**Product**
A mains-fed window cleaning robot that holds itself on upright glass and wipes it unattended.

**Who needs it, and why**
People with large or high panes who don't want a ladder. Our brand sells online, so it must arrive working, need no setting up to suit the glass, and rarely come back.

**Volume and price**
- 50,000 a year
- Retail 180 euros; factory cost at most 50 euros, packed

**Targets**
- Climb and turn on dry or damp glass, at 70 mm/s or more
- Turn round in a framed pane 300 mm wide
- Wipe to within 10 mm of a straight window frame
- Stand at most 75 mm off the glass, to pass behind closed shutters
- Weigh at most 1.2 kg without the supply lead
- Stop by itself at the open edge of a frameless pane
- Stay on the glass for 30 minutes after a mains failure
- Survive a 1.5 m fall on its safety rope, taken as 600 N
- Take a 50 N pull when lifted by hand
- Survive a 0.8 m drop in its carton

**Must fit**
- Our adapter: 24 V, 72 W, on a 4.5 m lead with a 5.5 x 2.1 mm DC plug and screw collar
- Washable cloths from 4 to 6 mm thick, changed without tools

**Standards**
- IEC 60335-1
- UN 38.3 for any lithium cells, so that it travels as an ordinary parcel

**Maker**
A small-appliance firm with its own toolroom, plastics and metal presses, machining, printing and packing lines. Its suppliers cover castings, textiles, rubber, springs, sheet metal, electronics, motors, turned parts and finishing.

---

**What keeps it on the glass**

At the 1.2 kg limit the robot weighs 12 N. The cloth and edge feelers press with about 15 N, and at a friction of 0.35 they drag with 5 N. Climbing therefore asks 17 N. Rubber on damp glass gives perhaps 0.45, so the drive must press with 38 N.

A magnet pair could do this, but it needs a second half on the far face and magnets matched to the glazing. An online buyer would get that wrong. I use a fan that empties the space under the robot. With about 0.022 m2 pulling on the chassis and 6 N lost to springs and seal, 2,000 Pa is enough. I aim for 2,200 Pa, which pulls with 48 N and leaves 42 N on the drive.

**Tracks inside a ring of cloth**

Two spinning cloth discs would drive and wipe at once, but their grip would depend on how wet the user makes the cloth. I put two rubber tracks inside a closed cloth ring, so they run on glass that the ring has already wiped. They stand 100 mm apart and steer by their difference in speed. The wheels of each are 42 mm apart. If the weight sat 40 mm off the glass, 0.48 N m over 42 mm would move 11 N from the upper wheels to the lower, and the upper ones start with at least 18 N.

The body is 195 mm square with 13 mm corners and sweeps a 269 mm circle as it turns about the middle of its tracks. The pad has cut corners, which leave room for edge feelers.

**A cloth that may be thick or thin**

A 6 mm cloth on a rigid mount would lift the tracks. The pad therefore hangs on a separate ABS frame with four guide posts and light springs, free to move 1.2 mm each way. That takes pads from 3.8 to 6.2 mm. A thin EPDM lip seals frame to chassis. The pad is microfibre on airtight foam, and hook tape lets it off by hand.

**Knowing where the pane ends**

Each corner has a sprung acetal foot. Past the edge it drops, and a cam on its rod pushes a microswitch. With the thinnest pad the switch trips about 4 mm past the edge. About 9 mm of the pad's foam then still separates the edge from the vacuum, or 0.11 s at 80 mm/s. The foot's 45 degree flank rises to 3.8 mm, more than the 2.2 mm drop and 1.2 mm float together, so it can climb back. At a window frame, the rise in track current tells the controller.

**Slow wheels from a cheap motor**

At 1 kg, climbing takes 15 N, or 0.13 N m a wheel at the belt's 17.5 mm pitch radius. The cost target favours small brushed motors over brushless ones. One gives 4.5 mN m at 5,200 rpm; through 120:1 at 40% efficiency that is 0.22 N m and 43 rpm, or 80 mm/s.

A single-start worm could do 120:1 alone, but at module 0.5 its wheel would be 60 mm across. Centred 20 mm above the glass, it would reach into the pane. I split the ratio into a 30:1 worm and a 4:1 planetary stage. The worm's lead angle is 4.8 degrees, so it should lock without a brake while the greased mesh keeps a friction above 0.08, which is to be tested.

The worm is turned brass. Its acetal wheel is moulded with the sun gear, and its helical teeth are hobbed. PA6 planets run in a ring moulded into the glass-filled PA6 case. Wheels turn on 3 mm steel pins. The EPDM belt is moulded over a woven polyester band, slightly short, so it needs no tensioner.

**The fan**

A 62 mm closed impeller at 20,000 rpm has a tip speed of 65 m/s. I expect 2,200 Pa from it for 0.0105 N m; the brushless motor is rated at 0.012. Impeller and shroud are glass-filled PBT, welded together and balanced. Two 623 ball bearings carry the rotor, under light preload from a wave washer.

Air enters through 148 small holes, passes the impeller and curved vanes, cools the fan motor and leaves through the hood toward the track motors. Two slots at the rear let it out.

**When the mains fails, and when the rope must hold**

A bought four-cell lithium-ion pack holds 14.8 V x 0.75 Ah = 11 Wh. At an estimated 17 W for the slowed fan, it lasts 39 minutes. At 1,600 Pa the tracks still press with 29 N and grip damp glass with 13 N, against 10 N of weight.

The rope's eye goes round a sleeve on a 6 mm steel pin. The pin is pressed into the cover and stands 12 mm deep in a buttress of the chassis, so both pieces share the fall.

**A handle that lies flat**

A fixed handle needs some 30 mm of finger room above the 62 mm cover, which breaks the 75 mm limit. Mine lies in a channel and opens by 22 degrees. A 50 N pull, 122 mm from the hinge, puts about 235 N on two stop hooks 26 mm from it. That calls for glass-filled PBT and generous fillets. Two rubber pads hold the handle at any angle, also in the carton.

**Making 50,000 a year**

The volume pays for moulds, so the rigid plastic pieces are injection moulded. Cover, shell, chassis and pad frame are ABS, with main walls of 1.8 to 2 mm and drafted faces. Track cases and caps need left and right versions. Belts, wheels and gears serve both sides, which saves tools. Pads and gaskets are die cut.

**Wires, assembly and service**

The main board lies at the front with plugs along its edges. Wires are clipped round the fan; the button's four pass through the channel floor close to the hinge. The power slider faces the glass, so nobody can switch the robot off while it hangs.

Track units and fan are built apart and screwed to the chassis on foam gaskets. Shell, pad frame, battery and main board follow, then the cover with its handle and cords. For service, the pad comes off and uncovers the four cover screws.

**Check against the brief**

- Climbing and turning: 80 mm/s by calculation; grip on damp glass to be tested: 19 N, against 15 N and the weight of the hanging lead. I expect a small slide down during turns on wet glass. The gyroscope corrects only the heading, so the drag of a turn must be worked out against that grip.
- 300 mm pane: met for the body, 269 mm circle; how the two tails fold in so narrow a pane is to be tested.
- Wiping to 10 mm: met away from the pane's corners, driven front first. The microfibre stops 5 mm short at the front and 4 mm at the sides.
- Height: met, 63.6 mm over the button.
- Mass: met, 1.0 kg by calculation.
- Open edge: to be tested.
- Mains failure: 39 minutes calculated for the fan alone, 35 with 2 W of electronics; to be tested. The ageing pack must keep 9.5 Wh.
- Rope, 600 N: to be tested, after a stress sum for cover and buttress.
- Handle, 50 N: to be tested. I estimate 70 MPa of bending beside the button, in a plastic that breaks at about 120.
- Carton drop: to be tested. The battery lies between foam cushions for it.
- Adapter: the tail has the matching socket; power met in steady running by calculation, missed at the tracks' limit, and to be tested. In steady running, fan 43 W at most, tracks 10, charger 10 and electronics 2 make 65 W of 72. Both tracks at their 0.5 A limit could add 14 W for a moment, and 79 W would be too much. As drawn, the charger runs without the controller. It must get a line that pauses it whenever the track current rises, which takes off 10 W, leaves 69 W and makes charging a little slower.
- Cloths: met, 3.8 to 6.2 mm, without tools. Washing the glued foam is to be tested.
- IEC 60335-1: to be tested; the 24 V supply keeps mains voltage out of the robot.
- UN 38.3: to be tested; a finished pack lets its supplier bring the certificate.
- Cost: not costed; a priced parts list must show the 50 euros. Brushed track motors and shared track parts serve it.
- Few returns: not shown; brushes, gears and belts need a life test.

Two more points stay open. The cut pad corners leave about 34 mm unwiped along each edge at a pane's corner, where the 10 mm is missed. The pad must reach further there, unless you answer that corners don't count. The worm is overhung on its motor shaft, which saves a bearing but lets the shaft bend under load. The bend at the current limit must be worked out; if it spoils the mesh, the gear cap needs a bearing.

design.py (build123d, millimetres) builds the pieces and their assembly, and ends with product, the parts list, where each made piece names the folder of its shop programs. Its other words: bodies: what moves as one, the first standing still; joins: how the copies of a body hold; joints: a tree, each at 0 in the pose drawn; stops: copies that meet at the end of a range; couples: gears, screws, belts and cables; followers: pushed along until they touch; rolls: how it runs on the floor; springs: their two ends; cables: drawn only; order: each copy with the way it comes from, and how far; show: about six seconds of the product at work; along: threaded on before the wire is fixed; bends: pressed aside as the other moves; yearly: how many are made in a year; spec: the ratings, loads, sizes and flows of such a product; drives: what moves each axis. Part 1 of 3:

FILE: design.py
"""Square tracked window cleaning robot. The glass is z = 0, the button is at the front (+y), the cords leave at the rear."""

from functools import cache
from math import acos, atan, atan2, cos, degrees, pi, radians, sin, sqrt, tan

from build123d import *


# ---------------------------------------------------------------- general
DRAFT, FINE_DRAFT, PILOT_DRAFT = 1.0, 0.5, 0.6
WALL, INNER_WALL, THIN_WALL = 2.0, 1.8, 1.6  # outer shells, chassis and frame, ribs and hoods
FOAM_T, FOAM_FITTED = 2.0, 1.4  # flat gaskets as cut and as squeezed
SMALL_PILOT, SMALL_CLEAR, SMALL_BOSS = 1.7, 2.4, 5.0  # for 2.2 thread-forming screws
LARGE_PILOT, LARGE_CLEAR, LARGE_BOSS = 2.3, 3.2, 6.2  # for 2.9 thread-forming screws
TINY_PILOT, TINY_CLEAR, TINY_BOSS = 1.3, 1.9, 4.0  # for 1.7 thread-forming screws
PIN_D, PIN_SEAT, PIN_PRESS, PIN_RUN = 3.0, 3.1, 2.97, 3.25  # ISO 2338 pins and their bores
LEAD_IN = 0.3
GATE_DIMPLE = (1.2, 0.12)  # keeps the stub of a pin gate below a face that runs
CORNERS = [(1, 1), (-1, 1), (-1, -1), (1, -1)]

# ---------------------------------------------------------------- cover and shell
BODY, BODY_R = 195.0, 13.0
SHELL_Z, SEAM_Z, TOP_Z = 14.0, 41.0, 62.0
SEAM_LAND = 0.8
SHELL_INNER_R = 10.0  # leaves room for the probes' cams
FLANK_R, FLANK_LEAN, SHOULDER_LEAN = 52.0, 26.0, 52.0  # the cover's flank, and its lean where it starts and ends
TOP_R, SHOULDER_END, DOME_ROWS = 12.5, 86.0, 12
LIP_H, LIP_T, LIP_GAP = 2.5, 1.4, 0.15
CHANNEL_W, CHANNEL_R, CHANNEL_Z = 37.4, 6.0, 54.3
CHANNEL_REAR, CHANNEL_FRONT = -90.2, 91.8
BAY_Y, BAY_Z = 76.0, 51.3  # the channel is deeper under the hinge
BAY_PAD_Y, BAY_PAD_Z = 87.5, 47.8  # the bay's floor is thicker where the knuckle bears
GROOVE_W, GROOVE_Y, GROOVE_Z = 13.0, 22.0, 52.8
LEAD_HOLE_AT, LEAD_HOLE = (8.0, 74.5), (6.0, 8.0)  # for the button's lead
CORD_Z, CORD_X = 47.8, 5.0
RECESS_W, RECESS_H, RECESS_Y = 22.0, 9.4, -89.3
COLLAR_D, COLLAR_H, CORD_HOLE = 7.2, 2.0, 5.2
HATCH_X, HATCH_Y, HATCH_Z, HATCH_GAP = 9.5, -95.2, 41.5, 0.15  # the recess is open below the cords, for the tether's eye and the tail's plug; the cord clamp shuts it, with a seam inside the recess
UPPER_SLOT, LOWER_SLOT = (106.0, 1.6), (84.5, 1.4)  # exhaust: width, height
OVAL_W, OVAL_H, OVAL_Z = 20.0, 10.0, 32.0
OVAL_HOLE, OVAL_PITCH, OVAL_ROW = 1.9, 4.0, 2.8
OVAL_FLANGE = (24.0, 15.0, 1.2)
SPEAKER = (20.0, 14.0, 4.0)
COVER_POSTS = [(64 * sx, 72 * sy) for sx, sy in CORNERS]
POST_Z, POST_D, POST_BORE, SOCKET_H = 44.0, 10.0, 7.0, 1.2
SHELL_POSTS, SHELL_POST_Z = [(48 * sx, 89 * sy) for sx, sy in CORNERS], 22.0
ANCHOR_AT, ANCHOR_D, ANCHOR_Z = (-CORD_X, -72.0), 12.6, 45.4
ANCHOR_PIN, ANCHOR_PIN_L, ANCHOR_PIN_Z, ANCHOR_PRESS = 6.0, 20.0, 33.3, 5.97  # ISO 2338 pin through the tether's eye, held in the cover and in the chassis
ANCHOR_SLEEVE, ANCHOR_RIB, ANCHOR_ROOT_Z = 8.4, 3.0, 50.3  # the eye lies on the pin's sleeve; a collar and a rib spread its pull into the channel's floor
CLAMP_Y, CLAMP_X, CLAMP_H, CLAMP_BITE = -83.8, 12.5, 4.2, 0.4

# ---------------------------------------------------------------- handle and button
HANDLE_W, HANDLE_Z, HANDLE_T, HANDLE_R, HANDLE_EDGE = 36.2, 63.0, 4.8, 5.4, 1.2
HANDLE_TIP, HANDLE_HEEL, HANDLE_KNEE = 89.5, 86.5, 82.5
HANDLE_SKIN, HANDLE_RIB = 3.0, 2.6
HINGE_Y, HINGE_Z, HINGE_PIN_L, KNUCKLE_R = 82.0, 55.3, 45.0, 3.7
HANDLE_OPEN, GRIP_Y = 22.0, -40.0  # the middle of a hand on the handle
HINGE_SEAT = 8.0  # length over which the handle guides its pin
KEEPER_X, KEEPER_W, KEEPER_Y, KEEPER_Z = 25.8, 5.4, (64.0, 83.5), (53.4, 55.6)  # a keeper before each end of the hinge pin
KEEPER_SCREW_Y, KEEPER_PEG_Y, KEEPER_PEG = 73.0, 66.8, 2.2
CHEEK_X, CHEEK_T, CHEEK_R, HOOK_L, HOOK_T = 13.5, 2.8, 24.0, 3.5, 5.0  # the cheeks' hooks stop the handle
THROAT_R, THROAT_FILLET, HOOK_FILLET = 22.0, 5.0, 2.5  # the cheek's edge is set back, and blends into the box wall and into the hook
CHEEK_GAP, BEAM_W, BEAM_Z = 0.4, 3.2, 48.3  # the hooks land on a beam under the channel
FRICTION_PAD, FRICTION_PAD_Y = (6.0, 3.5, 3.0), 63.0  # length, height, thickness; it rubs on the cheek
BOX_REAR, BOX_FRONT, BOX_ROOF = 31.0, 73.0, 61.2
LID_Z, LID_T, LID_SCREWS = 55.2, 1.4, [(0.0, 35.0), (0.0, 69.5)]
BUTTON_Y, BUTTON, BUTTON_R, BUTTON_Z, BUTTON_BEVEL = 52.5, 22.2, 4.0, 63.6, 1.2
BUTTON_FLANGE, BUTTON_WALL, BUTTON_GAP, TACT_TRAVEL, SLIDE_GAP = 1.0, 1.4, 0.3, 0.25, 0.25
BUTTON_TRAVEL = BUTTON_GAP + TACT_TRAVEL
BUTTON_FOAM, BUTTON_FOAM_X = (3.0, 16.0, 3.0), 11.2  # holds the button clear of its switch
TACT, TACT_BASE, TACT_H, TACT_PLUNGER = 5.2, 0.8, 1.5, 2.0  # 5.2 mm tact switch
BUTTON_BOARD_T = 1.0

# ---------------------------------------------------------------- chassis
BASE_W, BASE_L, BASE_R, BASE_Z = 144.0, 110.0, 5.0, 3.0
FLOOR_Z = BASE_Z + INNER_WALL
DECK_Z, DECK_HALF, DECK_CUT, DECK_RIM_Z = 10.5, 94.5, 38.0, 13.8
DECK_TOP = DECK_Z + INNER_WALL
TROUGH_X, TROUGH_Y, TROUGH_Z, TROUGH_T = 80.0, (-33.0, 12.0), 8.2, 1.3  # room for the gear caps
SLOT_W, SLOT_L = 16.8, 80.0
INTAKE_RINGS, INTAKE_STEP, INTAKE_HOLE = 6, 5.0, 2.3
INTAKE_FIRST, INTAKE_TURN = 7, 34.3  # holes in the first ring, and where each ring starts
LABEL_AT, LABEL, LABEL_DEPTH = (0.0, -41.0), (60.0, 20.5), 0.5  # deepest at its front edge, it runs out toward the rear
PORT_AT, PORT_HOLE, PORT_SPREAD, PORT_D = (0.0, 48.8), 1.4, (2.8, 2.0), 10.4
WINDOW_AT, WINDOW_D = (20.0, 48.8), 5.6
WINDOW_FLANGE = (7.6, 1.2)
SLIDER_AT, SLIDER, SLIDER_R, SLIDER_TRAVEL = (-25.3, 48.0), (12.2, 7.7), 2.0, 2.2
SLIDER_DISH, SLIDER_DISH_H, SLIDER_Z, SLIDER_RIB = (20.4, 11.2), 1.4, 3.5, 3.0
SLIDER_SEAT_Z, SLIDER_FLANGE, SLIDER_SPARE = 6.0, (19.6, 10.0, 1.2), 0.4  # the vacuum draws the flange onto its seat
SWITCH, SWITCH_KNOB, KNOB_L = (12.7, 6.6, 7.6), 3.0, 2.6  # SS-12D10 slide switch
SWITCH_PINS, SWITCH_PIN, SWITCH_HOLE = (-4.7, 0.0, 4.7), (0.8, 1.3, 2.8), 1.8
BATTERY, BATTERY_Y, BATTERY_FOAM, POCKET_Z = (53.0, 29.0, 29.0), -51.0, (40.0, 20.0), 26.0  # four 14500 cells
BATTERY_RIB = 7.0  # the cover's two ribs stand this far from the pack's middle
BATTERY_Z = DECK_TOP + FOAM_FITTED
BUTTRESS_Y, BUTTRESS_SLOPE_Y = (-78.3, -73.0), -46.0  # the anchor's buttress behind the pocket, at its middle and ends; where the pocket's sides have sloped down
SIDE_RUN, DECK_CLIPS, HOOD_CLIP = (88.6, 25.0), (-25.0, 36.0), (28.0, -13.0)  # wires along the sides: x and z; where their clips stand
CLIP_GAP, CLIP, CLIP_Z, HOOD_CLIP_Z = 3.8, (1.6, 5.0), 28.0, 42.0

# ---------------------------------------------------------------- floating frame, pad and probes
FRAME_HALF, FRAME_CORNER_Y, FRAME_BOW, FRAME_R = 97.2, 96.9, 98.5, 12.2
GUARD_Z, FRAME_Z, BOW_Z, FRAME_TOP = 1.4, 5.0, 10.3, 12.6
PLATE_TOP = FRAME_Z + INNER_WALL
FRAME_GAP = 0.7
GUARD_START, GUARD_DIAGONAL, GUARD_WALL = 79.3, 168.5, 1.25
CELL_R = 0.5  # corners of the guards' hollows
GUARD_NOTCH = (1.6, 9.0, 0.8)  # beside each end of a guard: width, length, depth
FLOAT = 1.2  # the frame's travel each way, for pads of 3.8 to 6.2; the guards stay off the glass
FLOAT_STOPS = [(30 * sx, 72 * sy) for sx, sy in CORNERS]
FLOAT_POSTS = [(45 * sx, 74 * sy) for sx, sy in CORNERS]
FLOAT_POST_D, POST_PLAY, CUP_BORE, CUP_Z = 5.8, 0.6, 10.0, 17.0
FLOAT_POST_Z = CUP_Z + INNER_WALL + FLOAT
FRAME_SPRING = dict(wire=0.5, outer=8.6, active_coils=4, free_length=14.5, fitted_length=CUP_Z - PLATE_TOP)
SEAL, SEAL_R, SEAL_RIB, SEAL_FOOT = (163.0, 117.0), 10.0, 1.0, (2.6, 1.2)  # the lip seal's foot lies round a rib of the frame
SEAL_LIP_T, SEAL_LEAN, SEAL_Z = 0.9, 52.0, DECK_Z + FLOAT + 0.4  # as moulded: the deck bends the lip down by 0.4 to 2.8, and the air outside presses it shut
TAPE, HOOK_TAPE_T, LOOP_TAPE_T, TAPE_FROM_CENTRE, TAPE_ROOM = (110.0, 10.0), 0.8, 1.0, 85.25, 0.4  # 1.8 when closed: the hooks lie in beds of the frame, the loops in windows of the pad's back
PILE_T, CORE_T = 2.0, 2.0  # the pad's layers under its back
PAD_T, PAD_HALF, PAD_CUT, PAD_R, EDGING_W, EDGING_R = FRAME_Z, 97.5, 27.5, 14.0, 4.0, 1.8
OPENING_X, OPENING_Y, OPENING_R = 73.0, 56.0, 5.0
FRONT_NOTCH, REAR_NOTCH = (13.0, 77.0, 4.5), (12.5, -79.0, 6.5)  # half width, apex, radius
PROBE_X, PROBE_Y, PROBE_DROP, PROBE_RISE = 88.2, 89.7, 2.2, 1.5
FOOT_D, FOOT_RING = 10.0, (12.4, 10.3)  # the ring round the foot takes its side load
FOOT_H, FOOT_FLAT = 7.5, 0.25  # the flat takes the gate
FOOT_TIP_R, FOOT_RAMP, FOOT_BORE, FOOT_FLOOR = 3.0, 45.0, 7.2, 3.8  # the ramp is higher than the drop and the frame's float together, so the foot climbs back onto the pane
FOOT_DOME = FOOT_TIP_R * (1 - cos(radians(FOOT_RAMP))) + (FOOT_D / 2 - FOOT_TIP_R * sin(radians(FOOT_RAMP))) * tan(radians(FOOT_RAMP))
ROD_D, ROD_Z, ROD_RIB = 4.0, 27.4, (5.4, 1.0)
ROOF_Z, SLEEVE_D, SLEEVE_BORE, SLEEVE_Z = FRAME_TOP - INNER_WALL, 7.0, 4.1, 21.5
CAM_R, CAM_TOP_R, CAM_RAMP, CAM_Z = 2.75, 3.95, (26.55, 27.95), 29.0
PROBE_SPRING = dict(wire=0.4, outer=6.6, active_coils=7, free_length=15.7, fitted_length=ROOF_Z - FOOT_FLOOR)
MICRO, MICRO_FACE, MICRO_Z, MICRO_HOLES = (10.2, 19.8, 6.4), 4.15, 21.0, [(11.45, 4.75), (11.45, -4.75)]  # subminiature microswitch, holes 9.5 apart
PLUNGER, PLUNGER_TIP = (2.0, 3.2), 2.85

# ---------------------------------------------------------------- track unit: x forward, y up, z outboard, from the middle of the drive wheel
TRACK_X, AXLE_Y, AXLE_Z, WHEELBASE = 50.0, -23.5, 20.0, 42.0
BELT_W, TREAD_BLOCKS, TREAD_GROOVE, TREAD_DEPTH = 14.0, 30, 0.7, 0.5
WHEEL_TEETH, BELT_PITCH, BELT_TOOTH, BELT_FOOT = 21, 5.25, (2.2, 1.4, 0.95), 0.25  # tooth: root, tip and height, on a straight-sided foot
BELT_CORD = (12.0, 0.3)  # woven tension band on the pitch line, which rides on the wheels' tips
PITCH_R = WHEEL_TEETH * BELT_PITCH / (2 * pi)
WHEEL_R = PITCH_R - BELT_CORD[1] / 2
BELT_CENTRES = WHEELBASE - 0.6  # as moulded: the pins' play takes half of the difference, and the rest stretches the cord to 12 N a span
WHEEL_GAP, WHEEL_HALF, FLANGE_R, FLANGE_Z, RIM_R, WEB_T = (2.7, 1.8, 1.4), 7.15, 18.6, 8.1, 14.5, 1.8
SPIGOT_L, SPIGOT_T, SPIGOT_SHEAR = 2.6, 1.2, 0.08  # of the second flange, welded into the rim
HUB_D, HUB_Z, SQUARE, SQUARE_HUB_D = 7.0, 5.75, 6.0, 11.0
CASE_R, CASE_Z, CASE_SIDE, PIN_BOSS_Z = 21.1, 8.5, 10.3, 6.0
CASE_FOOT = FLOOR_Z + FOAM_FITTED - 0.1 - AXLE_Z
LUG_X, LUG_Y, LUG_T, LUG_W = (-27.5, WHEELBASE + 27.5), -7.0, 2.5, 3.8
TIES, TIE_Z, TIE_CUP = [(WHEELBASE / 2, 9.8), (WHEELBASE / 2, -9.8)], -5.2, (7.2, 4.7)  # screws between the halves
MODULE, PRESSURE_ANGLE, BACKLASH = 0.5, 20.0, 0.06
SUN_TEETH, PLANET_TEETH, RING_TEETH, WORM_WHEEL_TEETH, PLANETS = 15, 15, 45, 30, 3
PLANET_ORBIT = MODULE * (SUN_TEETH + PLANET_TEETH) / 2
PLANETARY_RATIO = 1 + RING_TEETH / SUN_TEETH
RING_R, RING_TIP_R, RING_Z, SPACER_R, SPACER_T = 13.5, 10.9, 16.9, 12.4, 1.0
JOURNAL_D, CARRIER_R, CARRIER_Z, PLANET_Z = 9.0, 10.0, (10.55, 12.3), (12.5, 16.65)
WORM_Z, WORM_PITCH_D, WORM_WHEEL_W, WORM_WHEEL_BACKLASH = 23.0, 6.0, 5.0, 0.04
WORM_Y = (MODULE * WORM_WHEEL_TEETH + WORM_PITCH_D) / 2
WORM_D, WORM_ROOT_D, WORM_LEAD = WORM_PITCH_D + 2 * MODULE, WORM_PITCH_D - 2.5 * MODULE, pi * MODULE
WORM_HELIX = degrees(atan(MODULE / WORM_PITCH_D))  # the worm's lead angle, and so the wheel's helix
WORM_HUB_D, WORM_GATE_R, PLANET_GATE_R = 7.4, 2.8, 2.35
WORM_L, WORM_NECK_D, WORM_NECK_L, WORM_BORE, WORM_ROOT_W = 10.0, 4.6, 7.5, 2.0, 0.36
MOTOR_X, MOTOR_D, MOTOR_L, MOTOR_NOSE, MOTOR_SHAFT = 15.0, 24.4, 30.8, (6.4, 1.8), 2.0  # 370-size can
KNURL = 0.02  # stands proud of the motor's shaft where the worm sits
ENCODER, MAGNET = (3.0, 22.0, 1.2), (12.0, 2.5)  # stand-off, board diameter and thickness; ring magnet
CAP_Z, CAP_ROOM_R, WORM_ROOM_R, WORM_ROOM_X = RING_Z + SPACER_T + 0.1, 8.7, 4.3, -6.5
CAP_SCREWS = [(-14.0, 11.0), (30.0, -6.6), (30.0, 27.6)]  # the last stands on a column outside the arch
SADDLES, CAP_VENTS, CAP_VENT = (20.0, 41.0), (22.0, 28.0, 34.0, 40.0), (3.0, 12.0)
MOTOR_KEY = (2.6, 1.2)  # a lug on the rear saddle enters the can's vent: width, depth
AXLE_PIN_L, IDLER_PIN_L = 40.0, 18.0

# ---------------------------------------------------------------- suction fan
FAN_AT = (0.0, 5.0)
CHAMBER_R, CHAMBER_Z, FAN_SCREW_R = 35.9, 23.0, 43.0
FAN_SCREWS = [(FAN_SCREW_R * sx / sqrt(2), FAN_SCREW_R * sy / sqrt(2)) for sx, sy in CORNERS]
INLET_Z, EYE_R, INLET_GAP, FAN_GASKET_W = 9.0, 12.0, 0.6, 3.3
IMPELLER_R, SHROUD_Z, BACK_Z, DISC_T, BLADE_SEAT = 31.0, 11.3, 18.6, 1.4, 0.4
BLADES, BLADE_T, BLADE_ARC = 9, 1.3, [(14.0, 0), (22.0, 26), (29.2, 41)]  # radius and angle; the rims beyond the blades are stock for balancing
IMPELLER_BOSS, IMPELLER_BOSS_Z, SHAFT_SHOULDER = 9.0, (14.0, 21.0), 5.0
WAVE_WASHER = (5.0, 3.2, 0.5)  # outside, bore, height as fitted
BUSH_D, BUSH_BORE, BUSH_Z = 5.0, 2.985, (13.0, CHAMBER_Z - WAVE_WASHER[2])  # brass bush, moulded into the impeller and pressed on the shaft
BUSH_GROOVE = (4.2, 16.8, 1.3)  # diameter, lower edge, width
VANES, VANE_ARC, BRACKET_R, BRACKET_Z, LEG_D = 8, [(22.5, -32), (29.0, -12), (36.3, 4)], 31.8, 31.0, 3.0
TOWER_R, TOWER_Z, VENT_W, VENT_X, VENT_Z = 21.0, 48.0, 20.0, 16.0, 35.0
LANE, LANE_W, LANE_CLIP, LANE_H = Rot(0, 0, 115) * Pos(0, -8.2), 3.8, (18.3, 3.0), 1.1  # the phase leads lie on the bracket between two vanes, below the bell
FAN_MOTOR_Z, FAN_MOTOR_D, FAN_BASE, FAN_MOTOR_H, FAN_HOLE_R = CHAMBER_Z + WALL, 35.0, (32.0, 3.6), 20.5, 10.5  # 3510 outrunner
STATOR_D, STATOR_Z, STATOR_POLES, TUBE_D, TUBE_Z = 28.0, (31.0, 41.0), 12, 12.5, 42.0
BEARING, BEARING_SEAT = (3.0, 10.0, 4.0, 5.2), 9.99  # 623: bore, outside, width, inner ring

# ---------------------------------------------------------------- cord tails
ROPE_D, ROPE_FORK, ROPE_END, EYE_AXIS = 4.6, -149.0, -139.0, -8.1
ROPE_EYE = [(3.1, ROPE_FORK), (5.2, -155.4), (8.1, -160.8), (5.6, -166.6), (0.0, -170.3)]  # half of the eye, from its axis
CORD_D, CORD_START = 5.0, -79.0
CORD_WAIST = CORD_D - 2 * CLAMP_BITE  # where the saddle's rib pinches the sheath
RELIEF_D, RELIEF_Y, RELIEF_SLOTS, RELIEF_SLOT = 7.0, (-118.0, -131.0), (-120.0, -123.0, -126.0, -129.0), 1.3
PLUG_PROFILE = [(6.5, -135.0), (5.9, -146.5), (5.5, -147.0), (5.5, -151.5)]  # radius, y
COLLAR_THREAD, PLUG_END, BARREL = (7.4, 0.75), -156.0, (5.6, 2.1, 9.0)  # DC socket 5.5 x 2.1

# ---------------------------------------------------------------- boards
BOARD_T = 1.6
MAIN_Z, MAIN_X, MAIN_Y, MAIN_NOTCH = 26.0, 58.0, (46.0, 93.0), (26.5, 60.0)
MAIN_HOLES = [(54.0, 59.0), (-54.0, 59.0), (-54.0, 83.0), (54.0, 83.0)]
MAIN_RESTS = [(24.0, 65.0), (-24.0, 65.0)]
UNDER_Z, UNDER_X, UNDER_Y = 15.0, (-36.0, 28.0), (43.2, 61.0)
UNDER_HOLES, UNDER_REST = [(-9.5, 48.0), (9.5, 48.0)], (-31.0, 58.0)
SOCKETS = {"PH": (2.0, 3.9, 4.5, 8.0), "XH": (2.5, 4.9, 5.75, 9.8), "SH": (1.0, 3.0, 4.2, 2.9)}  # JST: pitch, ends, depth, mated height
MAIN_SOCKETS = {  # series, ways, x, y, turn
    "mains": ("XH", 2, 32.0, 50.5, 0), "battery": ("XH", 3, 42.0, 50.5, 0), "fan": ("XH", 3, -33.5, 50.5, 0), "switch": ("XH", 2, -32.0, 58.5, 0),
    "right track": ("PH", 5, 54.5, 70.0, 90), "left track": ("PH", 5, -54.5, 70.0, 90), "underside": ("PH", 6, 37.0, 57.5, 0),
    "button": ("PH", 4, 19.0, 83.0, 0), "speaker": ("PH", 2, -44.0, 50.0, 0),
    "probe 1": ("PH", 2, 53.0, 89.5, 0), "probe 2": ("PH", 2, -53.0, 89.5, 0), "probe 3": ("PH", 2, -53.0, 50.0, 0), "probe 4": ("PH", 2, 53.0, 50.0, 0)}
UNDER_SOCKETS = {"switch": ("XH", 2, -21.0, 55.5, 0), "signals": ("PH", 6, 18.5, 56.0, 0)}
BUTTON_SOCKET = ("SH", 4, LEAD_HOLE_AT[0], 67.0, 0)


# ================================================================ sketches and features
def polar(radius, angle):
    return radius * cos(radians(angle)), radius * sin(radians(angle))


def rectangle(width, length, radius=0.0, at=(0, 0)):
    with BuildSketch() as outline:
        with Locations(at):
            RectangleRounded(width, length, radius) if radius else Rectangle(width, length)
    return outline.sketch


def between(x0, x1, y0, y1, radius=0.0):
    return rectangle(abs(x1 - x0), abs(y1 - y0), radius, ((x0 + x1) / 2, (y0 + y1) / 2))


def circles(diameter, places=((0, 0),)):
    with BuildSketch() as outline:
        with Locations(*places):
            Circle(diameter / 2)
    return outline.sketch


def oval(width, height):
    with BuildSketch() as outline:
        SlotOverall(width, height)
    return outline.sketch


def polygon(corners):
    """A face from corners (x, y) or (x, y, radius), given anticlockwise."""
    with BuildSketch() as outline:
        Polygon(*[c[:2] for c in corners], align=None)
        for x, y, radius in (c for c in corners if len(c) > 2):
            fillet(outline.vertices().sort_by_distance((x, y, 0))[0], radius)
    return outline.sketch


def inset(corners, by):
    """The corners (x, y, radius) of an anticlockwise outline, moved inward."""
    moved = []
    for before, corner, after in zip(corners[-1:] + corners[:-1], corners, corners[1:] + corners[:1]):
        a, b = ((Vector(q[:2]) - Vector(p[:2])).normalized() for p, q in ((before, corner), (corner, after)))
        shift = Vector(-a.Y - b.Y, a.X + b.X) * (by / (1 + a.dot(b)))
        moved.append((corner[0] + shift.X, corner[1] + shift.Y, corner[2] - (by if a.cross(b).Z > 0 else -by)))
    return moved


def octagon(half, cut, radius):
    flat = half - cut
    return [(x, y, radius) for x, y in [(half, -flat), (half, flat), (flat, half), (-flat, half), (-half, flat), (-half, -flat), (-flat, -half), (flat, -half)]]


def drafted(sketch, z0, z1, draft=DRAFT):
    """The sketch at z0, extruded to z1 and narrowing on the way."""
    faces, rise = [face if face.normal_at().Z > 0 else -face for face in sketch.faces()], (0, 0, abs(z1 - z0))
    prisms = Part([Solid.extrude_taper(face, rise, draft) if draft else Solid.extrude(face, rise) for face in faces])
    return Pos(0, 0, z0) * (prisms if z1 > z0 else prisms.mirror(Plane.XY))


def pad(sketch, z0, z1, draft=DRAFT):
    add(drafted(sketch, z0, z1, draft))


def pocket(sketch, z0, z1, draft=DRAFT):
    add(drafted(sketch, z0, z1, draft), mode=Mode.SUBTRACT)


def boss(diameter, z0, z1, places=((0, 0),), draft=DRAFT, lead=0.0):
    """Round bosses or pegs that stand on z0, with a lead-in at their tips."""
    way, r = (1 if z1 > z0 else -1), diameter / 2
    tip_r = r - abs(z1 - z0) * tan(radians(draft))
    tip = [(tip_r, z1 - way * lead), (tip_r - lead, z1)] if lead else [(tip_r, z1)]
    peg = turned([(0, z0), (r, z0), *tip, (0, z1)])
    with Locations(*places):
        add(peg)


def bore(diameter, z0, z1, places=((0, 0),), draft=0.0, lead=0.0):
    """Holes that open at z0, with a lead-in there."""
    way, r = (1 if z1 > z0 else -1), diameter / 2
    mouth = [(r + lead, z0), (r, z0 + way * lead)] if lead else [(r, z0)]
    hole = turned([(0, z0), *mouth, (r - abs(z1 - z0) * tan(radians(draft)), z1), (0, z1)])
    with Locations(*places):
        add(hole, mode=Mode.SUBTRACT)


def pilot(diameter, z0, z1, places=((0, 0),)):
    """Cored holes for thread-forming screws."""
    bore(diameter + 0.1, z0, z1, places, PILOT_DRAFT, LEAD_IN)


def tube(outside, inside, z0, z1, draft=FINE_DRAFT):
    """A wall between two sketches: outside at its root z0, inside at its rim z1."""
    with BuildPart() as wall:
        pad(outside, z0, z1, draft)
        pocket(inside, z1, z0, draft)
    return wall.part


def turned(profile):
    """A solid of revolution about z from (radius, z) corners."""
    with BuildPart() as solid:
        with BuildSketch(Plane.XZ):
            Polygon(*profile, align=None)
        revolve(axis=Axis.Z)
    return solid.part


def ring(outside, inside, height):
    with BuildPart() as part:
        with BuildSketch():
            add(outside)
            add(inside, mode=Mode.SUBTRACT)
        extrude(amount=height)
    return part.part


def gear(teeth, backlash=BACKLASH, tip=None, root=None):
    """Involute outline with a tooth on +x."""
    pitch = MODULE * teeth / 2
    base, tip, root = pitch * cos(radians(PRESSURE_ANGLE)), tip or pitch + MODULE, root or pitch - 1.25 * MODULE

    def half_tooth(radius):
        involute = lambda angle: tan(angle) - angle
        return degrees((pi * MODULE / 2 - backlash) / (2 * pitch) + involute(radians(PRESSURE_ANGLE)) - involute(acos(min(1, base / radius))))

    start, step = max(base, root), 360 / teeth
    with BuildSketch() as outline:
        with BuildLine():
            for k in range(teeth):
                for side in (-1, 1):
                    flank = [polar(r, k * step + side * half_tooth(r)) for r in (root, start, (start + tip) / 2, tip)]
                    ThreePointArc(*flank[1:])
                    if start > root:
                        Line(*flank[:2])
                Line(polar(tip, k * step - half_tooth(tip)), polar(tip, k * step + half_tooth(tip)))
                Line(polar(root, k * step + half_tooth(root)), polar(root, (k + 1) * step - half_tooth(root)))
        make_face()
    return outline.sketch


def gate_ring(radius):
    """Three pin gates round an axis."""
    return [polar(radius, angle) for angle in (0, 120, 240)]


def vanes(arc, thickness, count):
    with BuildSketch() as outline:
        with BuildLine(mode=Mode.PRIVATE):
            spine = ThreePointArc(*[polar(*p) for p in arc])
        with PolarLocations(0, count):
            SlotArc(spine, thickness)
    return outline.sketch


# ================================================================ cover, shell, handle
FLANK_END_X = BODY / 2 - FLANK_R * (cos(radians(FLANK_LEAN)) - cos(radians(SHOULDER_LEAN)))
FLANK_END_Z = SEAM_Z + SEAM_LAND + FLANK_R * (sin(radians(SHOULDER_LEAN)) - sin(radians(FLANK_LEAN)))
SHOULDER_R = (TOP_Z - FLANK_END_Z) / (1 - sin(radians(SHOULDER_LEAN)))
SHOULDER_X, SHOULDER_Z = FLANK_END_X - SHOULDER_R * cos(radians(SHOULDER_LEAN)), TOP_Z - SHOULDER_R
CORD_PLANE = Plane((0, RECESS_Y, CORD_Z), x_dir=(1, 0, 0), z_dir=(0, -1, 0))
OVAL_PLACE = Pos(0, -BODY / 2 + (SEAM_Z - OVAL_Z) * tan(radians(DRAFT)), OVAL_Z) * Rot(-90 + DRAFT, 0, 0)


@cache
def dome(depth=0.0):
    """The cover's outer body, or the body that lies this deep under its skin."""
    flank, shoulder = FLANK_R * radians(SHOULDER_LEAN - FLANK_LEAN), SHOULDER_R * radians(SHOULDER_END - SHOULDER_LEAN)
    flank_centre, shoulder_centre = Vector(FLANK_END_X, FLANK_END_Z) - Vector(polar(FLANK_R, SHOULDER_LEAN)), Vector(SHOULDER_X, SHOULDER_Z)
    rows = []
    for k in range(DOME_ROWS + 1):
        run = (flank + shoulder) * k / DOME_ROWS
        centre, arc_r = (flank_centre, FLANK_R) if run <= flank else (shoulder_centre, SHOULDER_R)
        lean = SHOULDER_LEAN + degrees((run - flank) / arc_r)
        point = centre + Vector(polar(arc_r - depth, lean))
        rows.append((rectangle(2 * point.X, 2 * point.X, BODY_R + (TOP_R - BODY_R) * k / DOME_ROWS - depth * cos(radians(lean))), point.Y))
    with BuildPart() as body:
        loft([Pos(0, 0, z) * outline for outline, z in rows])
        pad(*rows[0], SEAM_Z - depth, 0)
    return body.part


def channel(grow=0.0):
    """The handle's channel with its groove and hinge bay, grown by a wall."""
    with BuildPart() as room:
        top, half = TOP_Z + 1, CHANNEL_W / 2 + grow
        outline = between(-half, half, CHANNEL_REAR - grow, CHANNEL_FRONT + grow, CHANNEL_R + grow)
        pad(outline, top, BAY_Z - grow, FINE_DRAFT)
        with BuildPart(mode=Mode.SUBTRACT):
            pad(between(-BODY, BODY, -BODY, BAY_Y - grow), BAY_Z - grow, CHANNEL_Z - grow, 0)
            pocket(between(-GROOVE_W / 2 - grow, GROOVE_W / 2 + grow, GROOVE_Y - grow, BODY), CHANNEL_Z - grow, GROOVE_Z - grow, 0)
    return room.part


def recess_housing(grow):
    """The block behind the cord recess."""
    with BuildPart() as block:
        with BuildSketch(CORD_PLANE.offset(-grow)):
            SlotOverall(RECESS_W + 2 * grow, RECESS_H + 2 * grow - 0.6)
            Rectangle(RECESS_W + 2 * grow, CHANNEL_Z - CORD_Z - 1, align=(Align.CENTER, Align.MIN))
        extrude(amount=BODY / 2 + RECESS_Y + grow + 1)
    return block.part


def cord_recess():
    """The room of the oval recess, round its two collars, with the cords' holes."""
    cords = [(CORD_X, 0), (-CORD_X, 0)]
    with BuildPart() as room:
        pad(oval(RECESS_W + 0.1, RECESS_H + 0.1), BODY / 2 + RECESS_Y, 0)
        pocket(circles(COLLAR_D, cords), 0, COLLAR_H, 3)
        pad(circles(CORD_HOLE, cords), COLLAR_H, -WALL - 0.3, FINE_DRAFT)
    return CORD_PLANE * room.part


def cord_hatch():
    return drafted(between(-HATCH_X, HATCH_X, HATCH_Y, RECESS_Y + WALL + 0.5), SEAM_Z - 0.1, CORD_Z, FINE_DRAFT)


def pin_slots():
    with BuildPart() as slots:
        with BuildSketch(Plane.YZ.offset(CHANNEL_W / 2 - 0.2)):
            with Locations((HINGE_Y, HINGE_Z)):
                Circle(PIN_RUN / 2)
                Trapezoid(PIN_RUN + 0.3, 8, 90 - degrees(atan2(0.15, 8)), align=(Align.CENTER, Align.MAX))
        extrude(amount=HINGE_PIN_L / 2 - CHANNEL_W / 2 + 2)
        mirror(about=Plane.YZ)
    return slots.part


def floor_openings():
    with BuildSketch() as holes:
        for side in (1, -1):
            add(between(side * (CHEEK_X - CHEEK_GAP), side * (CHEEK_X + CHEEK_T + CHEEK_GAP), HINGE_Y - CHEEK_R - CHEEK_GAP, HINGE_Y - 2))
        add(rectangle(*LEAD_HOLE, 2, LEAD_HOLE_AT))
    return holes.sketch


def make_top_cover():
    under_floor, lip = CHANNEL_Z - WALL, BODY - 2 * (WALL + LIP_GAP)
    with BuildPart() as room:
        add(dome(WALL))
        add(drafted(rectangle(lip - 2 * LIP_T, lip - 2 * LIP_T, BODY_R - WALL - LIP_T), SEAM_Z - 1, TOP_Z), mode=Mode.INTERSECT)
        add([channel(WALL), recess_housing(WALL)], mode=Mode.SUBTRACT)
        pocket(rectangle(HINGE_PIN_L + 1, 7, at=(0, HINGE_Y)), TOP_Z, BAY_Z - WALL)
    with BuildPart() as cover:
        add(dome())
        add(room.part, mode=Mode.SUBTRACT)
        # lip inside the shell, left out at the exhaust slot
        with BuildPart():
            add(tube(rectangle(lip, lip, BODY_R - WALL - LIP_GAP), rectangle(lip - 2 * LIP_T + 0.1, lip - 2 * LIP_T + 0.1, BODY_R - WALL - LIP_T), SEAM_Z, SEAM_Z - LIP_H, DRAFT))
            pocket(rectangle(UPPER_SLOT[0], 10, at=(0, -BODY / 2)), SEAM_Z, SEAM_Z - LIP_H, 0)
        # screw bosses, seats of the hinge keepers and of the tether's pin, and battery ribs
        boss(LARGE_BOSS + 0.5, TOP_Z - 1, POST_Z, COVER_POSTS)
        pilot(LARGE_PILOT, POST_Z, TOP_Z - 0.8 * WALL, COVER_POSTS)
        keeper_screws = [(side * KEEPER_X, KEEPER_SCREW_Y) for side in (1, -1)]
        boss(SMALL_BOSS - 0.2, TOP_Z - 1, KEEPER_Z[1], keeper_screws)
        pilot(SMALL_PILOT, KEEPER_Z[1], TOP_Z - 0.8 * WALL, keeper_screws)
        boss(KEEPER_PEG, TOP_Z - 1, KEEPER_Z[0], [(side * KEEPER_X, KEEPER_PEG_Y) for side in (1, -1)], FINE_DRAFT, LEAD_IN)
        boss(ANCHOR_D, under_floor, ANCHOR_ROOT_Z, [ANCHOR_AT])
        pad(between(ANCHOR_AT[0] - ANCHOR_RIB / 2, ANCHOR_AT[0] + ANCHOR_RIB / 2, CLAMP_Y, BATTERY_Y - BATTERY_RIB), under_floor, ANCHOR_ROOT_Z)
        boss(ANCHOR_SLEEVE, ANCHOR_ROOT_Z, ANCHOR_Z + 0.1, [ANCHOR_AT], FINE_DRAFT)
        bore(ANCHOR_PRESS, ANCHOR_Z + 0.1, ANCHOR_PIN_Z + ANCHOR_PIN_L, [ANCHOR_AT], lead=LEAD_IN)
        for y in (-BATTERY_RIB, BATTERY_RIB):
            pad(rectangle(CHANNEL_W - 2, 1.4, at=(0, BATTERY_Y + y)), under_floor, BATTERY_Z + BATTERY[2] + FOAM_FITTED)
        # saddle for the cord clamp
        clamp_screws = [(CLAMP_X, CLAMP_Y), (-CLAMP_X, CLAMP_Y)]
        pad(rectangle(2 * CLAMP_X, THIN_WALL, at=(0, CLAMP_Y)), under_floor, CORD_Z)
        boss(SMALL_BOSS, under_floor, CORD_Z, clamp_screws)
        pilot(SMALL_PILOT, CORD_Z, CHANNEL_Z - 1, clamp_screws)
        with BuildSketch(Plane.XZ.offset(-CLAMP_Y)):
            for x, d in ((-CORD_X, ROPE_D), (CORD_X, CORD_WAIST)):
                with Locations((x, CORD_Z)):
                    Circle(d / 2)
        extrude(amount=THIN_WALL, both=True, mode=Mode.SUBTRACT)
        # stop beam, channel and hinge slots; the slots hold the pin down, and the bay's floor carries the knuckle
        pad(rectangle(CHANNEL_W + 2 * WALL - 0.4, BEAM_W, at=(0, HINGE_Y - CHEEK_R - CHEEK_GAP - 0.1 - BEAM_W / 2)), under_floor, BEAM_Z)
        pad(between(-CHANNEL_W / 2 - WALL + 0.4, CHANNEL_W / 2 + WALL - 0.4, BAY_Y - WALL + 0.1, BAY_PAD_Y), BAY_Z - WALL, BAY_PAD_Z)
        add([channel(), pin_slots()], mode=Mode.SUBTRACT)
        pocket(floor_openings(), BAY_PAD_Z, CHANNEL_Z, 0)
        # cord recess with the upper halves of its collars
        add(cord_recess(), mode=Mode.SUBTRACT)
        add(cord_hatch(), mode=Mode.SUBTRACT)
    return cover.part


def make_middle_shell():
    with BuildPart() as shell:
        pad(rectangle(BODY, BODY, BODY_R), SEAM_Z, SHELL_Z)
        pocket(rectangle(BODY - 2 * WALL, BODY - 2 * WALL, SHELL_INNER_R), SEAM_Z, SHELL_Z)
        # screw bosses on webs
        boss(LARGE_BOSS, SHELL_Z, SHELL_POST_Z, SHELL_POSTS)
        boss(LARGE_BOSS, SHELL_Z, DECK_TOP, SHELL_POSTS)
        for x, y in SHELL_POSTS:
            pad(between(x - 0.7, x + 0.7, y, (BODY / 2 - 1.5) * (1 if y > 0 else -1)), SHELL_Z, SHELL_POST_Z - 1)
        pilot(LARGE_PILOT, DECK_TOP, SHELL_POST_Z, SHELL_POSTS)
        # exhaust slots and the seat of the rear oval
        with BuildSketch(Plane.XZ.offset(BODY / 2 + 1)):
            with Locations((0, SEAM_Z)):
                RectangleRounded(UPPER_SLOT[0], 2 * UPPER_SLOT[1], 1.2)
            with Locations((0, SHELL_Z)):
                Rectangle(LOWER_SLOT[0], 2 * LOWER_SLOT[1])
        extrude(amount=-2 * WALL, mode=Mode.SUBTRACT)
        add(Plane.XZ.offset(BODY / 2) * Pos(0, OVAL_Z) * drafted(oval(OVAL_W + 0.3, OVAL_H + 0.3), 0, -WALL - 0.5, 2), mode=Mode.SUBTRACT)
    return shell.part


def make_rear_oval():
    """The loudspeaker's grille; z = 0 is its outer face."""
    holes = [(k * OVAL_PITCH, 0) for k in range(-2, 3)] + [((k + 0.5) * OVAL_PITCH, row * OVAL_ROW) for k in range(-2, 2) for row in (1, -1)]
    with BuildPart() as grille:
        pad(oval(OVAL_W - 0.1, OVAL_H - 0.1), WALL, 0)
        pad(rectangle(*OVAL_FLANGE[:2], 3), WALL, WALL + OVAL_FLANGE[2])
        pocket(oval(OVAL_W - 2, OVAL_H - 1), WALL + OVAL_FLANGE[2], WALL)
        bore(OVAL_HOLE, 0, WALL, holes)
    return grille.part


def make_cord_clamp():
    """A bar that pinches both cords; its nose is the floor of the recess, with the lower halves of the collars."""
    nose = lambda front: between(HATCH_GAP - HATCH_X, HATCH_X - HATCH_GAP, HATCH_Y + HATCH_GAP, front)
    with BuildPart() as clamp:
        pad(Pos(0, CLAMP_Y) * oval(2 * CLAMP_X + SMALL_BOSS + 0.4, SMALL_BOSS + 0.2) + nose(CLAMP_Y), CORD_Z, CORD_Z - CLAMP_H)
        pad(nose(RECESS_Y + WALL), CORD_Z, HATCH_Z)
        add(cord_recess(), mode=Mode.SUBTRACT)
        with BuildSketch(Plane.XZ.offset(-CLAMP_Y)):
            for x, d in ((-CORD_X, ROPE_D), (CORD_X, CORD_D)):
                with Locations((x, CORD_Z + CLAMP_BITE)):
                    Circle(d / 2 + 0.1)
        extrude(amount=CLAMP_Y - RECESS_Y - WALL, both=True, mode=Mode.SUBTRACT)
        bore(SMALL_CLEAR, CORD_Z, CORD_Z - CLAMP_H, [(CLAMP_X, CLAMP_Y), (-CLAMP_X, CLAMP_Y)])
    return clamp.part


def handle_underside(lift=0.0):
    """The line (y, z) of the handle's underside, from the rear tip to the front."""
    half = [(HANDLE_KNEE, HANDLE_Z - HANDLE_T + lift), (HANDLE_HEEL, CHANNEL_Z + lift), (HANDLE_TIP + 2, CHANNEL_Z + lift)]
    return [(-y, z) for y, z in half[::-1]] + half


def cheek_room():
    """The drafted room between the handle's cheeks."""
    depth = HANDLE_Z - HANDLE_T - (HINGE_Z - CHEEK_R)
    half = CHEEK_X + depth * tan(radians(PILOT_DRAFT))
    return drafted(between(-half, half, BOX_REAR - 9, HINGE_Y + 1), HINGE_Z - CHEEK_R, HANDLE_Z - HANDLE_T, PILOT_DRAFT)

def pin_hole():
    """Half of the hinge pin's hole, toward +x: a slip fit in the middle and a drafted way to it."""
    return Pos(0, HINGE_Y, HINGE_Z) * Rot(0, 90, 0) * turned([(0, 0), (PIN_RUN / 2 - 0.03, 0), (PIN_RUN / 2 - 0.03, HINGE_SEAT / 2), (PIN_RUN / 2 + 0.1, HANDLE_W / 2 - 1), (0, HANDLE_W / 2 - 1)])


def make_handle():
    under, bend_r = HANDLE_Z - HANDLE_T, HANDLE_Z - SHOULDER_Z
    bend = [(SHOULDER_X + polar(bend_r, a)[0], SHOULDER_Z + polar(bend_r, a)[1]) for a in (90, 68, SHOULDER_LEAN)]
    tip = (HANDLE_TIP + 1, bend[2][1] - (HANDLE_TIP + 1 - bend[2][0]) / tan(radians(SHOULDER_LEAN)))
    drop = HINGE_Z - BEAM_Z
    with BuildPart() as handle:
        # the bar, with both ends turned down
        with BuildSketch(Plane.YZ):
            with BuildLine():
                Line((0, HANDLE_Z), bend[0])
                ThreePointArc(*bend)
                Polyline(bend[2], tip, (tip[0], CHANNEL_Z - 2), (0, CHANNEL_Z - 2))
                mirror(about=Plane.YZ)
            make_face()
        extrude(amount=HANDLE_W, both=True)
        add(drafted(rectangle(HANDLE_W + 0.2, 2 * HANDLE_TIP, HANDLE_R), CHANNEL_Z - 2, HANDLE_Z + 1), mode=Mode.INTERSECT)
        crown = [e for e in handle.edges() if e.bounding_box().min.Z > CHANNEL_Z and not (abs(e.center().X) < 1 and abs(e.center().Y) < HANDLE_TIP - 1)]
        fillet(crown, HANDLE_EDGE)
        with BuildSketch(Plane.YZ):
            Polygon(*handle_underside()[::-1], (-HANDLE_TIP - 2, CHANNEL_Z - 3), (HANDLE_TIP + 2, CHANNEL_Z - 3), align=None)
        extrude(amount=HANDLE_W, both=True, mode=Mode.SUBTRACT)
        # pockets between the ribs
        for side in (1, -1):
            pocket(between(side * HANDLE_RIB / 2, side * (HANDLE_W / 2 - HANDLE_RIB), -SHOULDER_X + 2, BOX_REAR - 10, 2), under, HANDLE_Z - HANDLE_SKIN)
        # cheeks: walls of the button box, knuckles and stop hooks; they show 3 below the open handle
        with BuildSketch(Plane.YZ.offset(CHEEK_X)) as cheek:
            with Locations((HINGE_Y, HINGE_Z)):
                Circle(THROAT_R)
            # the hook is laid out as it meets the beam, then swung back to where the shut handle has it
            swung = Pos(HINGE_Y, HINGE_Z) * Rot(0, 0, HANDLE_OPEN)
            root, nose, chin, heel = ((swung * Pos(x, y)).position for x, y in (
                (-CHEEK_R + 4, -drop), (-CHEEK_R - HOOK_L, -drop), (-CHEEK_R - HOOK_L, -drop - HOOK_T / 2), (-CHEEK_R + 4.5, -drop - HOOK_T - 1)))
            Polygon((HINGE_Y, under + 1), (HINGE_Y - CHEEK_R - HOOK_L, under + 1), nose, chin, heel, (HINGE_Y, HINGE_Z), align=None, mode=Mode.INTERSECT)
            Polygon(root, nose, chin, heel, (HINGE_Y, HINGE_Z), align=None)
            Polygon((BOX_REAR - 8, under + 1), (BOX_REAR - 8, under), (BOX_REAR, LID_Z), (HINGE_Y, LID_Z), (HINGE_Y, under + 1), align=None)
            for corner, radius in (((HINGE_Y - THROAT_R, LID_Z, 0), THROAT_FILLET), (root, HOOK_FILLET)):
                fillet(cheek.vertices().sort_by_distance(corner)[0], radius)
        cheek_solid = extrude(amount=CHEEK_T)
        mirror(cheek_solid, about=Plane.YZ)
        add(cheek_room(), mode=Mode.SUBTRACT)
        with BuildSketch(Plane.YZ):
            with Locations((HINGE_Y, HINGE_Z)):
                Circle(KNUCKLE_R)
                Trapezoid(2 * KNUCKLE_R, KNUCKLE_R, 92, align=(Align.CENTER, Align.MIN))
        extrude(amount=CHEEK_X + CHEEK_T, both=True)
        add([pin_hole(), pin_hole().mirror(Plane.YZ)], mode=Mode.SUBTRACT)
        # button box and window
        pocket(between(-CHEEK_X + 0.1, CHEEK_X - 0.1, BOX_REAR, SHOULDER_X, 1), under, BOX_ROOF)
        pad(between(-CHEEK_X - 1, CHEEK_X + 1, BOX_REAR - THIN_WALL - 0.2, BOX_REAR - 0.2), under, LID_Z)
        boss(TINY_BOSS, BOX_ROOF, LID_Z + LID_T + BUTTON_BOARD_T, LID_SCREWS)
        pilot(TINY_PILOT, LID_Z + LID_T + BUTTON_BOARD_T, HANDLE_Z - 1, LID_SCREWS)
        pocket(rectangle(BUTTON + 2 * SLIDE_GAP, BUTTON + 2 * SLIDE_GAP, BUTTON_R + SLIDE_GAP, (0, BUTTON_Y)), HANDLE_Z, BOX_ROOF, 0)
    return handle.part


def make_hinge_keeper():
    with BuildPart() as keeper:
        pad(between(-KEEPER_W / 2, KEEPER_W / 2, *KEEPER_Y, 0.8), KEEPER_Z[1], KEEPER_Z[0])
        bore(SMALL_CLEAR, KEEPER_Z[1], KEEPER_Z[0], [(0, KEEPER_SCREW_Y)])
        bore(KEEPER_PEG + 0.1, KEEPER_Z[1], KEEPER_Z[0], [(0, KEEPER_PEG_Y)], lead=LEAD_IN)
    return keeper.part


def make_friction_pad():
    return sheet(rectangle(*FRICTION_PAD[:2], 0.5), FRICTION_PAD[2])


def make_handle_lid():
    with BuildPart() as lid:
        pad(between(-CHEEK_X + 0.2, CHEEK_X - 0.2, BOX_REAR, BOX_FRONT, 1), LID_T, 0)
        bore(TINY_CLEAR, 0, LID_T, LID_SCREWS)
    return lid.part


def make_button():
    flange_z, switch_top = BOX_ROOF - BUTTON_FLANGE, LID_Z + LID_T + BUTTON_BOARD_T + TACT_H
    with BuildPart() as button:
        pad(rectangle(BUTTON, BUTTON, BUTTON_R), BOX_ROOF, BUTTON_Z)
        chamfer(button.edges().group_by(Axis.Z)[-1], BUTTON_BEVEL / 2, BUTTON_BEVEL)
        pad(rectangle(BUTTON + 2.4, BUTTON + 2.4, BUTTON_R + 1), BOX_ROOF, flange_z)
        pocket(rectangle(BUTTON - 2 * BUTTON_WALL, BUTTON - 2 * BUTTON_WALL, BUTTON_R - BUTTON_WALL), flange_z, BUTTON_Z - BUTTON_WALL)
        boss(TACT_PLUNGER, BUTTON_Z - BUTTON_WALL, switch_top + BUTTON_GAP)
    return button.part


def make_button_foam():
    return sheet(rectangle(*BUTTON_FOAM[:2], 0.5), BUTTON_FOAM[2])


# ================================================================ chassis, frame, pad, probes
TRACK_Y = AXLE_Y + WHEELBASE / 2
LUG_POSTS = [(side * TRACK_X, AXLE_Y + x) for side in (1, -1) for x in LUG_X]
PROBES = [(sx * PROBE_X, sy * PROBE_Y) for sx, sy in CORNERS]
PROBE_PLACES = [Pos(sx * PROBE_X, sy * PROBE_Y) * Rot(0, 0, degrees(atan2(-sy, -sx))) for sx, sy in CORNERS]


def intake_holes():
    rings = [polar(k * INTAKE_STEP, INTAKE_TURN + 360 * i / (INTAKE_FIRST * k)) for k in range(1, INTAKE_RINGS + 1) for i in range(INTAKE_FIRST * k)]
    return [(FAN_AT[0] + x, FAN_AT[1] + y) for x, y in [(0, 0), *rings]]


def base_outline(grow, z=BASE_Z):
    """The base plate's outline at height z, grown all round."""
    grow += (z - BASE_Z) * tan(radians(DRAFT))
    return rectangle(BASE_W + 2 * grow, BASE_L + 2 * grow, BASE_R + grow)


def seal_outline(grow=0.0):
    return rectangle(SEAL[0] + 2 * grow, SEAL[1] + 2 * grow, SEAL_R + grow)


def troughs(shrink=0.0):
    return [between(side * (BASE_W / 2 - 4), side * (TROUGH_X - shrink), TROUGH_Y[0] + shrink, TROUGH_Y[1] - shrink, 2.5 - shrink) for side in (1, -1)]


def clips(places):
    """Pairs of fingers that wires are pushed between."""
    with BuildSketch() as fingers:
        with Locations(*places):
            with GridLocations(CLIP_GAP + CLIP[0], 0, 2, 1):
                RectangleRounded(*CLIP, 0.5)
    return fingers.sketch


def buttress():
    """The block that takes the tether's pin, and two slanted walls from it to the corners of the battery pocket."""
    half, wall_y = BATTERY[0] / 2 + 0.6 + THIN_WALL, BATTERY_Y - BATTERY[1] / 2 - 0.6 - THIN_WALL
    left, right, (middle, ends) = ANCHOR_AT[0] - POST_D / 2 - 0.5, ANCHOR_AT[0] + POST_D / 2 + 0.5, BUTTRESS_Y
    with BuildPart() as walls:
        pad(polygon([(-half, wall_y + 5), (-half, ends, 2), (left, middle), (right, middle), (half, ends, 2), (half, wall_y + 5)]), DECK_TOP, ANCHOR_Z, FINE_DRAFT)
        for near, far in ((left, INNER_WALL - half), (right, half - INNER_WALL)):
            cell = [(near, wall_y, 1), (far, wall_y, 1), (far, ends + THIN_WALL, 1), (near, middle + WALL, 1)]
            pocket(polygon(cell if far < near else cell[::-1]), ANCHOR_Z, DECK_TOP, FINE_DRAFT)
    return walls.part


def make_chassis():
    deck = octagon(DECK_HALF, DECK_CUT, 4)
    fan_screws = [(FAN_AT[0] + x, FAN_AT[1] + y) for x, y in FAN_SCREWS]
    battery_room = lambda grow: rectangle(BATTERY[0] + 2 * grow, BATTERY[1] + 2 * grow, 2 + grow, (0, BATTERY_Y))
    with BuildPart() as chassis:
        # deck with its rim, and the well whose bottom is the base plate
        pad(polygon(deck), DECK_TOP, DECK_Z)
        with BuildPart():
            add(tube(polygon(deck), polygon(inset(deck, THIN_WALL)), DECK_TOP, DECK_RIM_Z, DRAFT))
            pocket(rectangle(LOWER_SLOT[0], 10, at=(0, -DECK_HALF)), DECK_TOP, DECK_RIM_Z, 0)
        pad(base_outline(0, DECK_Z), DECK_Z, BASE_Z)
        for trough in troughs():
            pad(trough, DECK_Z, TROUGH_Z)
        pocket(base_outline(-INNER_WALL, DECK_TOP), DECK_TOP, FLOOR_Z)
        for trough in troughs(THIN_WALL):
            pocket(trough, DECK_TOP, TROUGH_Z + TROUGH_T)
        # battery pocket; it rises to the tether's anchor, and leads that pull on to the fan chamber
        with BuildPart():
            pad(battery_room(0.7 + THIN_WALL), FLOOR_Z, ANCHOR_Z, FINE_DRAFT)
            add(buttress())
            pocket(battery_room(0.6), ANCHOR_Z, FLOOR_Z, FINE_DRAFT)
            with BuildSketch(Plane.YZ):
                Polygon((BATTERY_Y - BATTERY[1] / 2 + 3, ANCHOR_Z), (BUTTRESS_SLOPE_Y, POCKET_Z), (0, POCKET_Z), (0, ANCHOR_Z), align=None)
            extrude(amount=BATTERY[0], both=True, mode=Mode.SUBTRACT)
            with BuildSketch(mode=Mode.PRIVATE) as ties:
                SlotCenterPoint((BATTERY[0] / 2 + 2.1, BATTERY_Y + BATTERY[1] / 2 + 4.7), (fan_screws[3][0] - 0.4, fan_screws[3][1] - 2.2), THIN_WALL)
                mirror(about=Plane.YZ)
            pad(ties.sketch, FLOOR_Z, CHAMBER_Z - 1, FINE_DRAFT)
            for x in (-12, 12):
                pad(rectangle(1.4, BATTERY[1] + 2, at=(x, BATTERY_Y)), FLOOR_Z, DECK_TOP)
            pocket(between(-BODY, BODY, -BODY, -BASE_L / 2 + 1), FLOOR_Z, DECK_Z + 1, 0)
        # fan chamber and its bosses
        add(tube(circles(2 * (CHAMBER_R + THIN_WALL + 0.2), [FAN_AT]), circles(2 * CHAMBER_R + 0.3, [FAN_AT]), FLOOR_Z, CHAMBER_Z))
        boss(LARGE_BOSS, FLOOR_Z, CHAMBER_Z, fan_screws, FINE_DRAFT)
        with Locations(FAN_AT):
            with PolarLocations(0, 4, 45):
                pad(between(CHAMBER_R + 1, FAN_SCREW_R - 2, -0.7, 0.7), FLOOR_Z, CHAMBER_Z - 1, FINE_DRAFT)
        pilot(LARGE_PILOT, CHAMBER_Z, FLOOR_Z + 2, fan_screws)
        # bosses for the track units and the boards
        boss(LARGE_BOSS - 0.4, FLOOR_Z, AXLE_Z + LUG_Y, LUG_POSTS)
        pilot(LARGE_PILOT, AXLE_Z + LUG_Y, FLOOR_Z, LUG_POSTS)
        boss(SMALL_BOSS + 0.2, DECK_TOP, MAIN_Z, MAIN_HOLES)
        boss(3, DECK_TOP, MAIN_Z, MAIN_RESTS)
        pilot(SMALL_PILOT, MAIN_Z, DECK_TOP + 2, MAIN_HOLES)
        boss(SMALL_BOSS, FLOOR_Z, UNDER_Z, UNDER_HOLES)
        boss(3, DECK_TOP, UNDER_Z, [UNDER_REST])
        pilot(SMALL_PILOT, UNDER_Z, FLOOR_Z + 1, UNDER_HOLES)
        # hollow posts for the cover's screws, the seat of the tether's pin and the shell's seats
        boss(POST_D, DECK_TOP, POST_Z + SOCKET_H, COVER_POSTS, FINE_DRAFT)
        bore(POST_BORE, DECK_Z, POST_Z - WALL, COVER_POSTS, FINE_DRAFT)
        bore(LARGE_BOSS + 0.2, POST_Z + SOCKET_H, POST_Z, COVER_POSTS, lead=LEAD_IN)
        bore(LARGE_CLEAR, POST_Z, POST_Z - WALL, COVER_POSTS)
        bore(ANCHOR_PIN + 0.3, ANCHOR_Z, ANCHOR_PIN_Z - 0.3, [ANCHOR_AT], FINE_DRAFT, 2 * LEAD_IN)
        bore(POST_BORE + 0.4, DECK_Z, ANCHOR_PIN_Z - 0.3 - INNER_WALL, [ANCHOR_AT], FINE_DRAFT)
        boss(LARGE_BOSS + 2.6, DECK_TOP, DECK_TOP + SOCKET_H, SHELL_POSTS)
        bore(LARGE_BOSS + 0.2, DECK_TOP + SOCKET_H, DECK_TOP, SHELL_POSTS)
        bore(LARGE_CLEAR, DECK_TOP, DECK_Z, SHELL_POSTS)
        # spring cups of the floating frame, and cable clips
        boss(CUP_BORE + 2 * THIN_WALL, DECK_TOP, CUP_Z + INNER_WALL, FLOAT_POSTS)
        bore(CUP_BORE, DECK_Z, CUP_Z, FLOAT_POSTS, DRAFT)
        bore(FLOAT_POST_D + POST_PLAY, CUP_Z, CUP_Z + INNER_WALL, FLOAT_POSTS, lead=LEAD_IN)
        pad(clips([(side * SIDE_RUN[0], y) for side in (1, -1) for y in DECK_CLIPS]), DECK_TOP, CLIP_Z, FINE_DRAFT)
        # pressure port, window and slider
        add(tube(circles(PORT_D, [PORT_AT]), circles(PORT_D - 3, [PORT_AT]), FLOOR_Z, UNDER_Z - FOAM_FITTED))
        bore(PORT_HOLE, BASE_Z, FLOOR_Z, [(PORT_AT[0] + x, PORT_AT[1] + y) for side in (1, -1) for x, y in ((side * PORT_SPREAD[0], 0), (0, side * PORT_SPREAD[1]))])
        bore(WINDOW_D, FLOOR_Z, BASE_Z, [WINDOW_AT], lead=LEAD_IN)
        pad(rectangle(SLIDER_DISH[0] + 2.4, SLIDER_DISH[1] + 1, 3, SLIDER_AT), FLOOR_Z, SLIDER_SEAT_Z)
        pocket(rectangle(*SLIDER_DISH, 3, SLIDER_AT), BASE_Z, BASE_Z + SLIDER_DISH_H, 42)
        pocket(rectangle(SLIDER[0] + SLIDER_TRAVEL + 2 * SLIDER_SPARE, SLIDER[1] + 2 * SLIDE_GAP, SLIDER_R, SLIDER_AT), BASE_Z, SLIDER_SEAT_Z, 0)
        # track slots, intake and label panel
        for side in (1, -1):
            pocket(rectangle(SLOT_W, SLOT_L, at=(side * TRACK_X, TRACK_Y)), BASE_Z, FLOOR_Z, 0)
        bore(INTAKE_HOLE, BASE_Z, FLOOR_Z, intake_holes())
        add(Pos(LABEL_AT[0], LABEL_AT[1], BASE_Z + LABEL_DEPTH / 2) * Rot(degrees(atan2(LABEL_DEPTH, LABEL[1])), 0, 0)
            * drafted(rectangle(LABEL[0] + 0.4, LABEL[1] + 2, 0.8, (0, -0.8)), -2 * LABEL_DEPTH, 0, 10), mode=Mode.SUBTRACT)
    return chassis.part


def frame_outline(shrink=0.0):
    half, corner, bow = FRAME_HALF - shrink, FRAME_CORNER_Y - shrink, FRAME_BOW - shrink
    with BuildSketch() as outline:
        with BuildLine():
            for side in (1, -1):
                Line((side * half, -corner), (side * half, corner))
                ThreePointArc((half, side * corner), (0, side * bow), (-half, side * corner))
        make_face()
        fillet(outline.vertices(), FRAME_R - shrink)
    return outline.sketch


def guards(shrink=0.0, reach=BODY):
    """The four corners outside the pad, each as a face that reaches past the frame."""
    start, knee = GUARD_START + shrink, GUARD_DIAGONAL + shrink * sqrt(2) - GUARD_START - shrink
    corner = polygon([(start, reach), (start, knee, 1.5 + GUARD_WALL - shrink), (knee, start, 1.5 + GUARD_WALL - shrink), (reach, start), (reach, reach)])
    with BuildSketch() as outline:
        with PolarLocations(0, 4):
            add(corner)
    return outline.sketch


def guard_cells():
    """The hollows of the four guards, on both sides of each foot's ring."""
    with BuildSketch() as cells:
        add(guards(GUARD_WALL))
        add(frame_outline(GUARD_WALL + 0.05), mode=Mode.INTERSECT)
        add(circles(FOOT_RING[0], PROBES), mode=Mode.SUBTRACT)
        offset(amount=-CELL_R)
        offset(amount=CELL_R)
    return cells.sketch


TAPE_WINDOW = (TAPE[0] + TAPE_ROOM, TAPE[1] + TAPE_ROOM, 0.5)
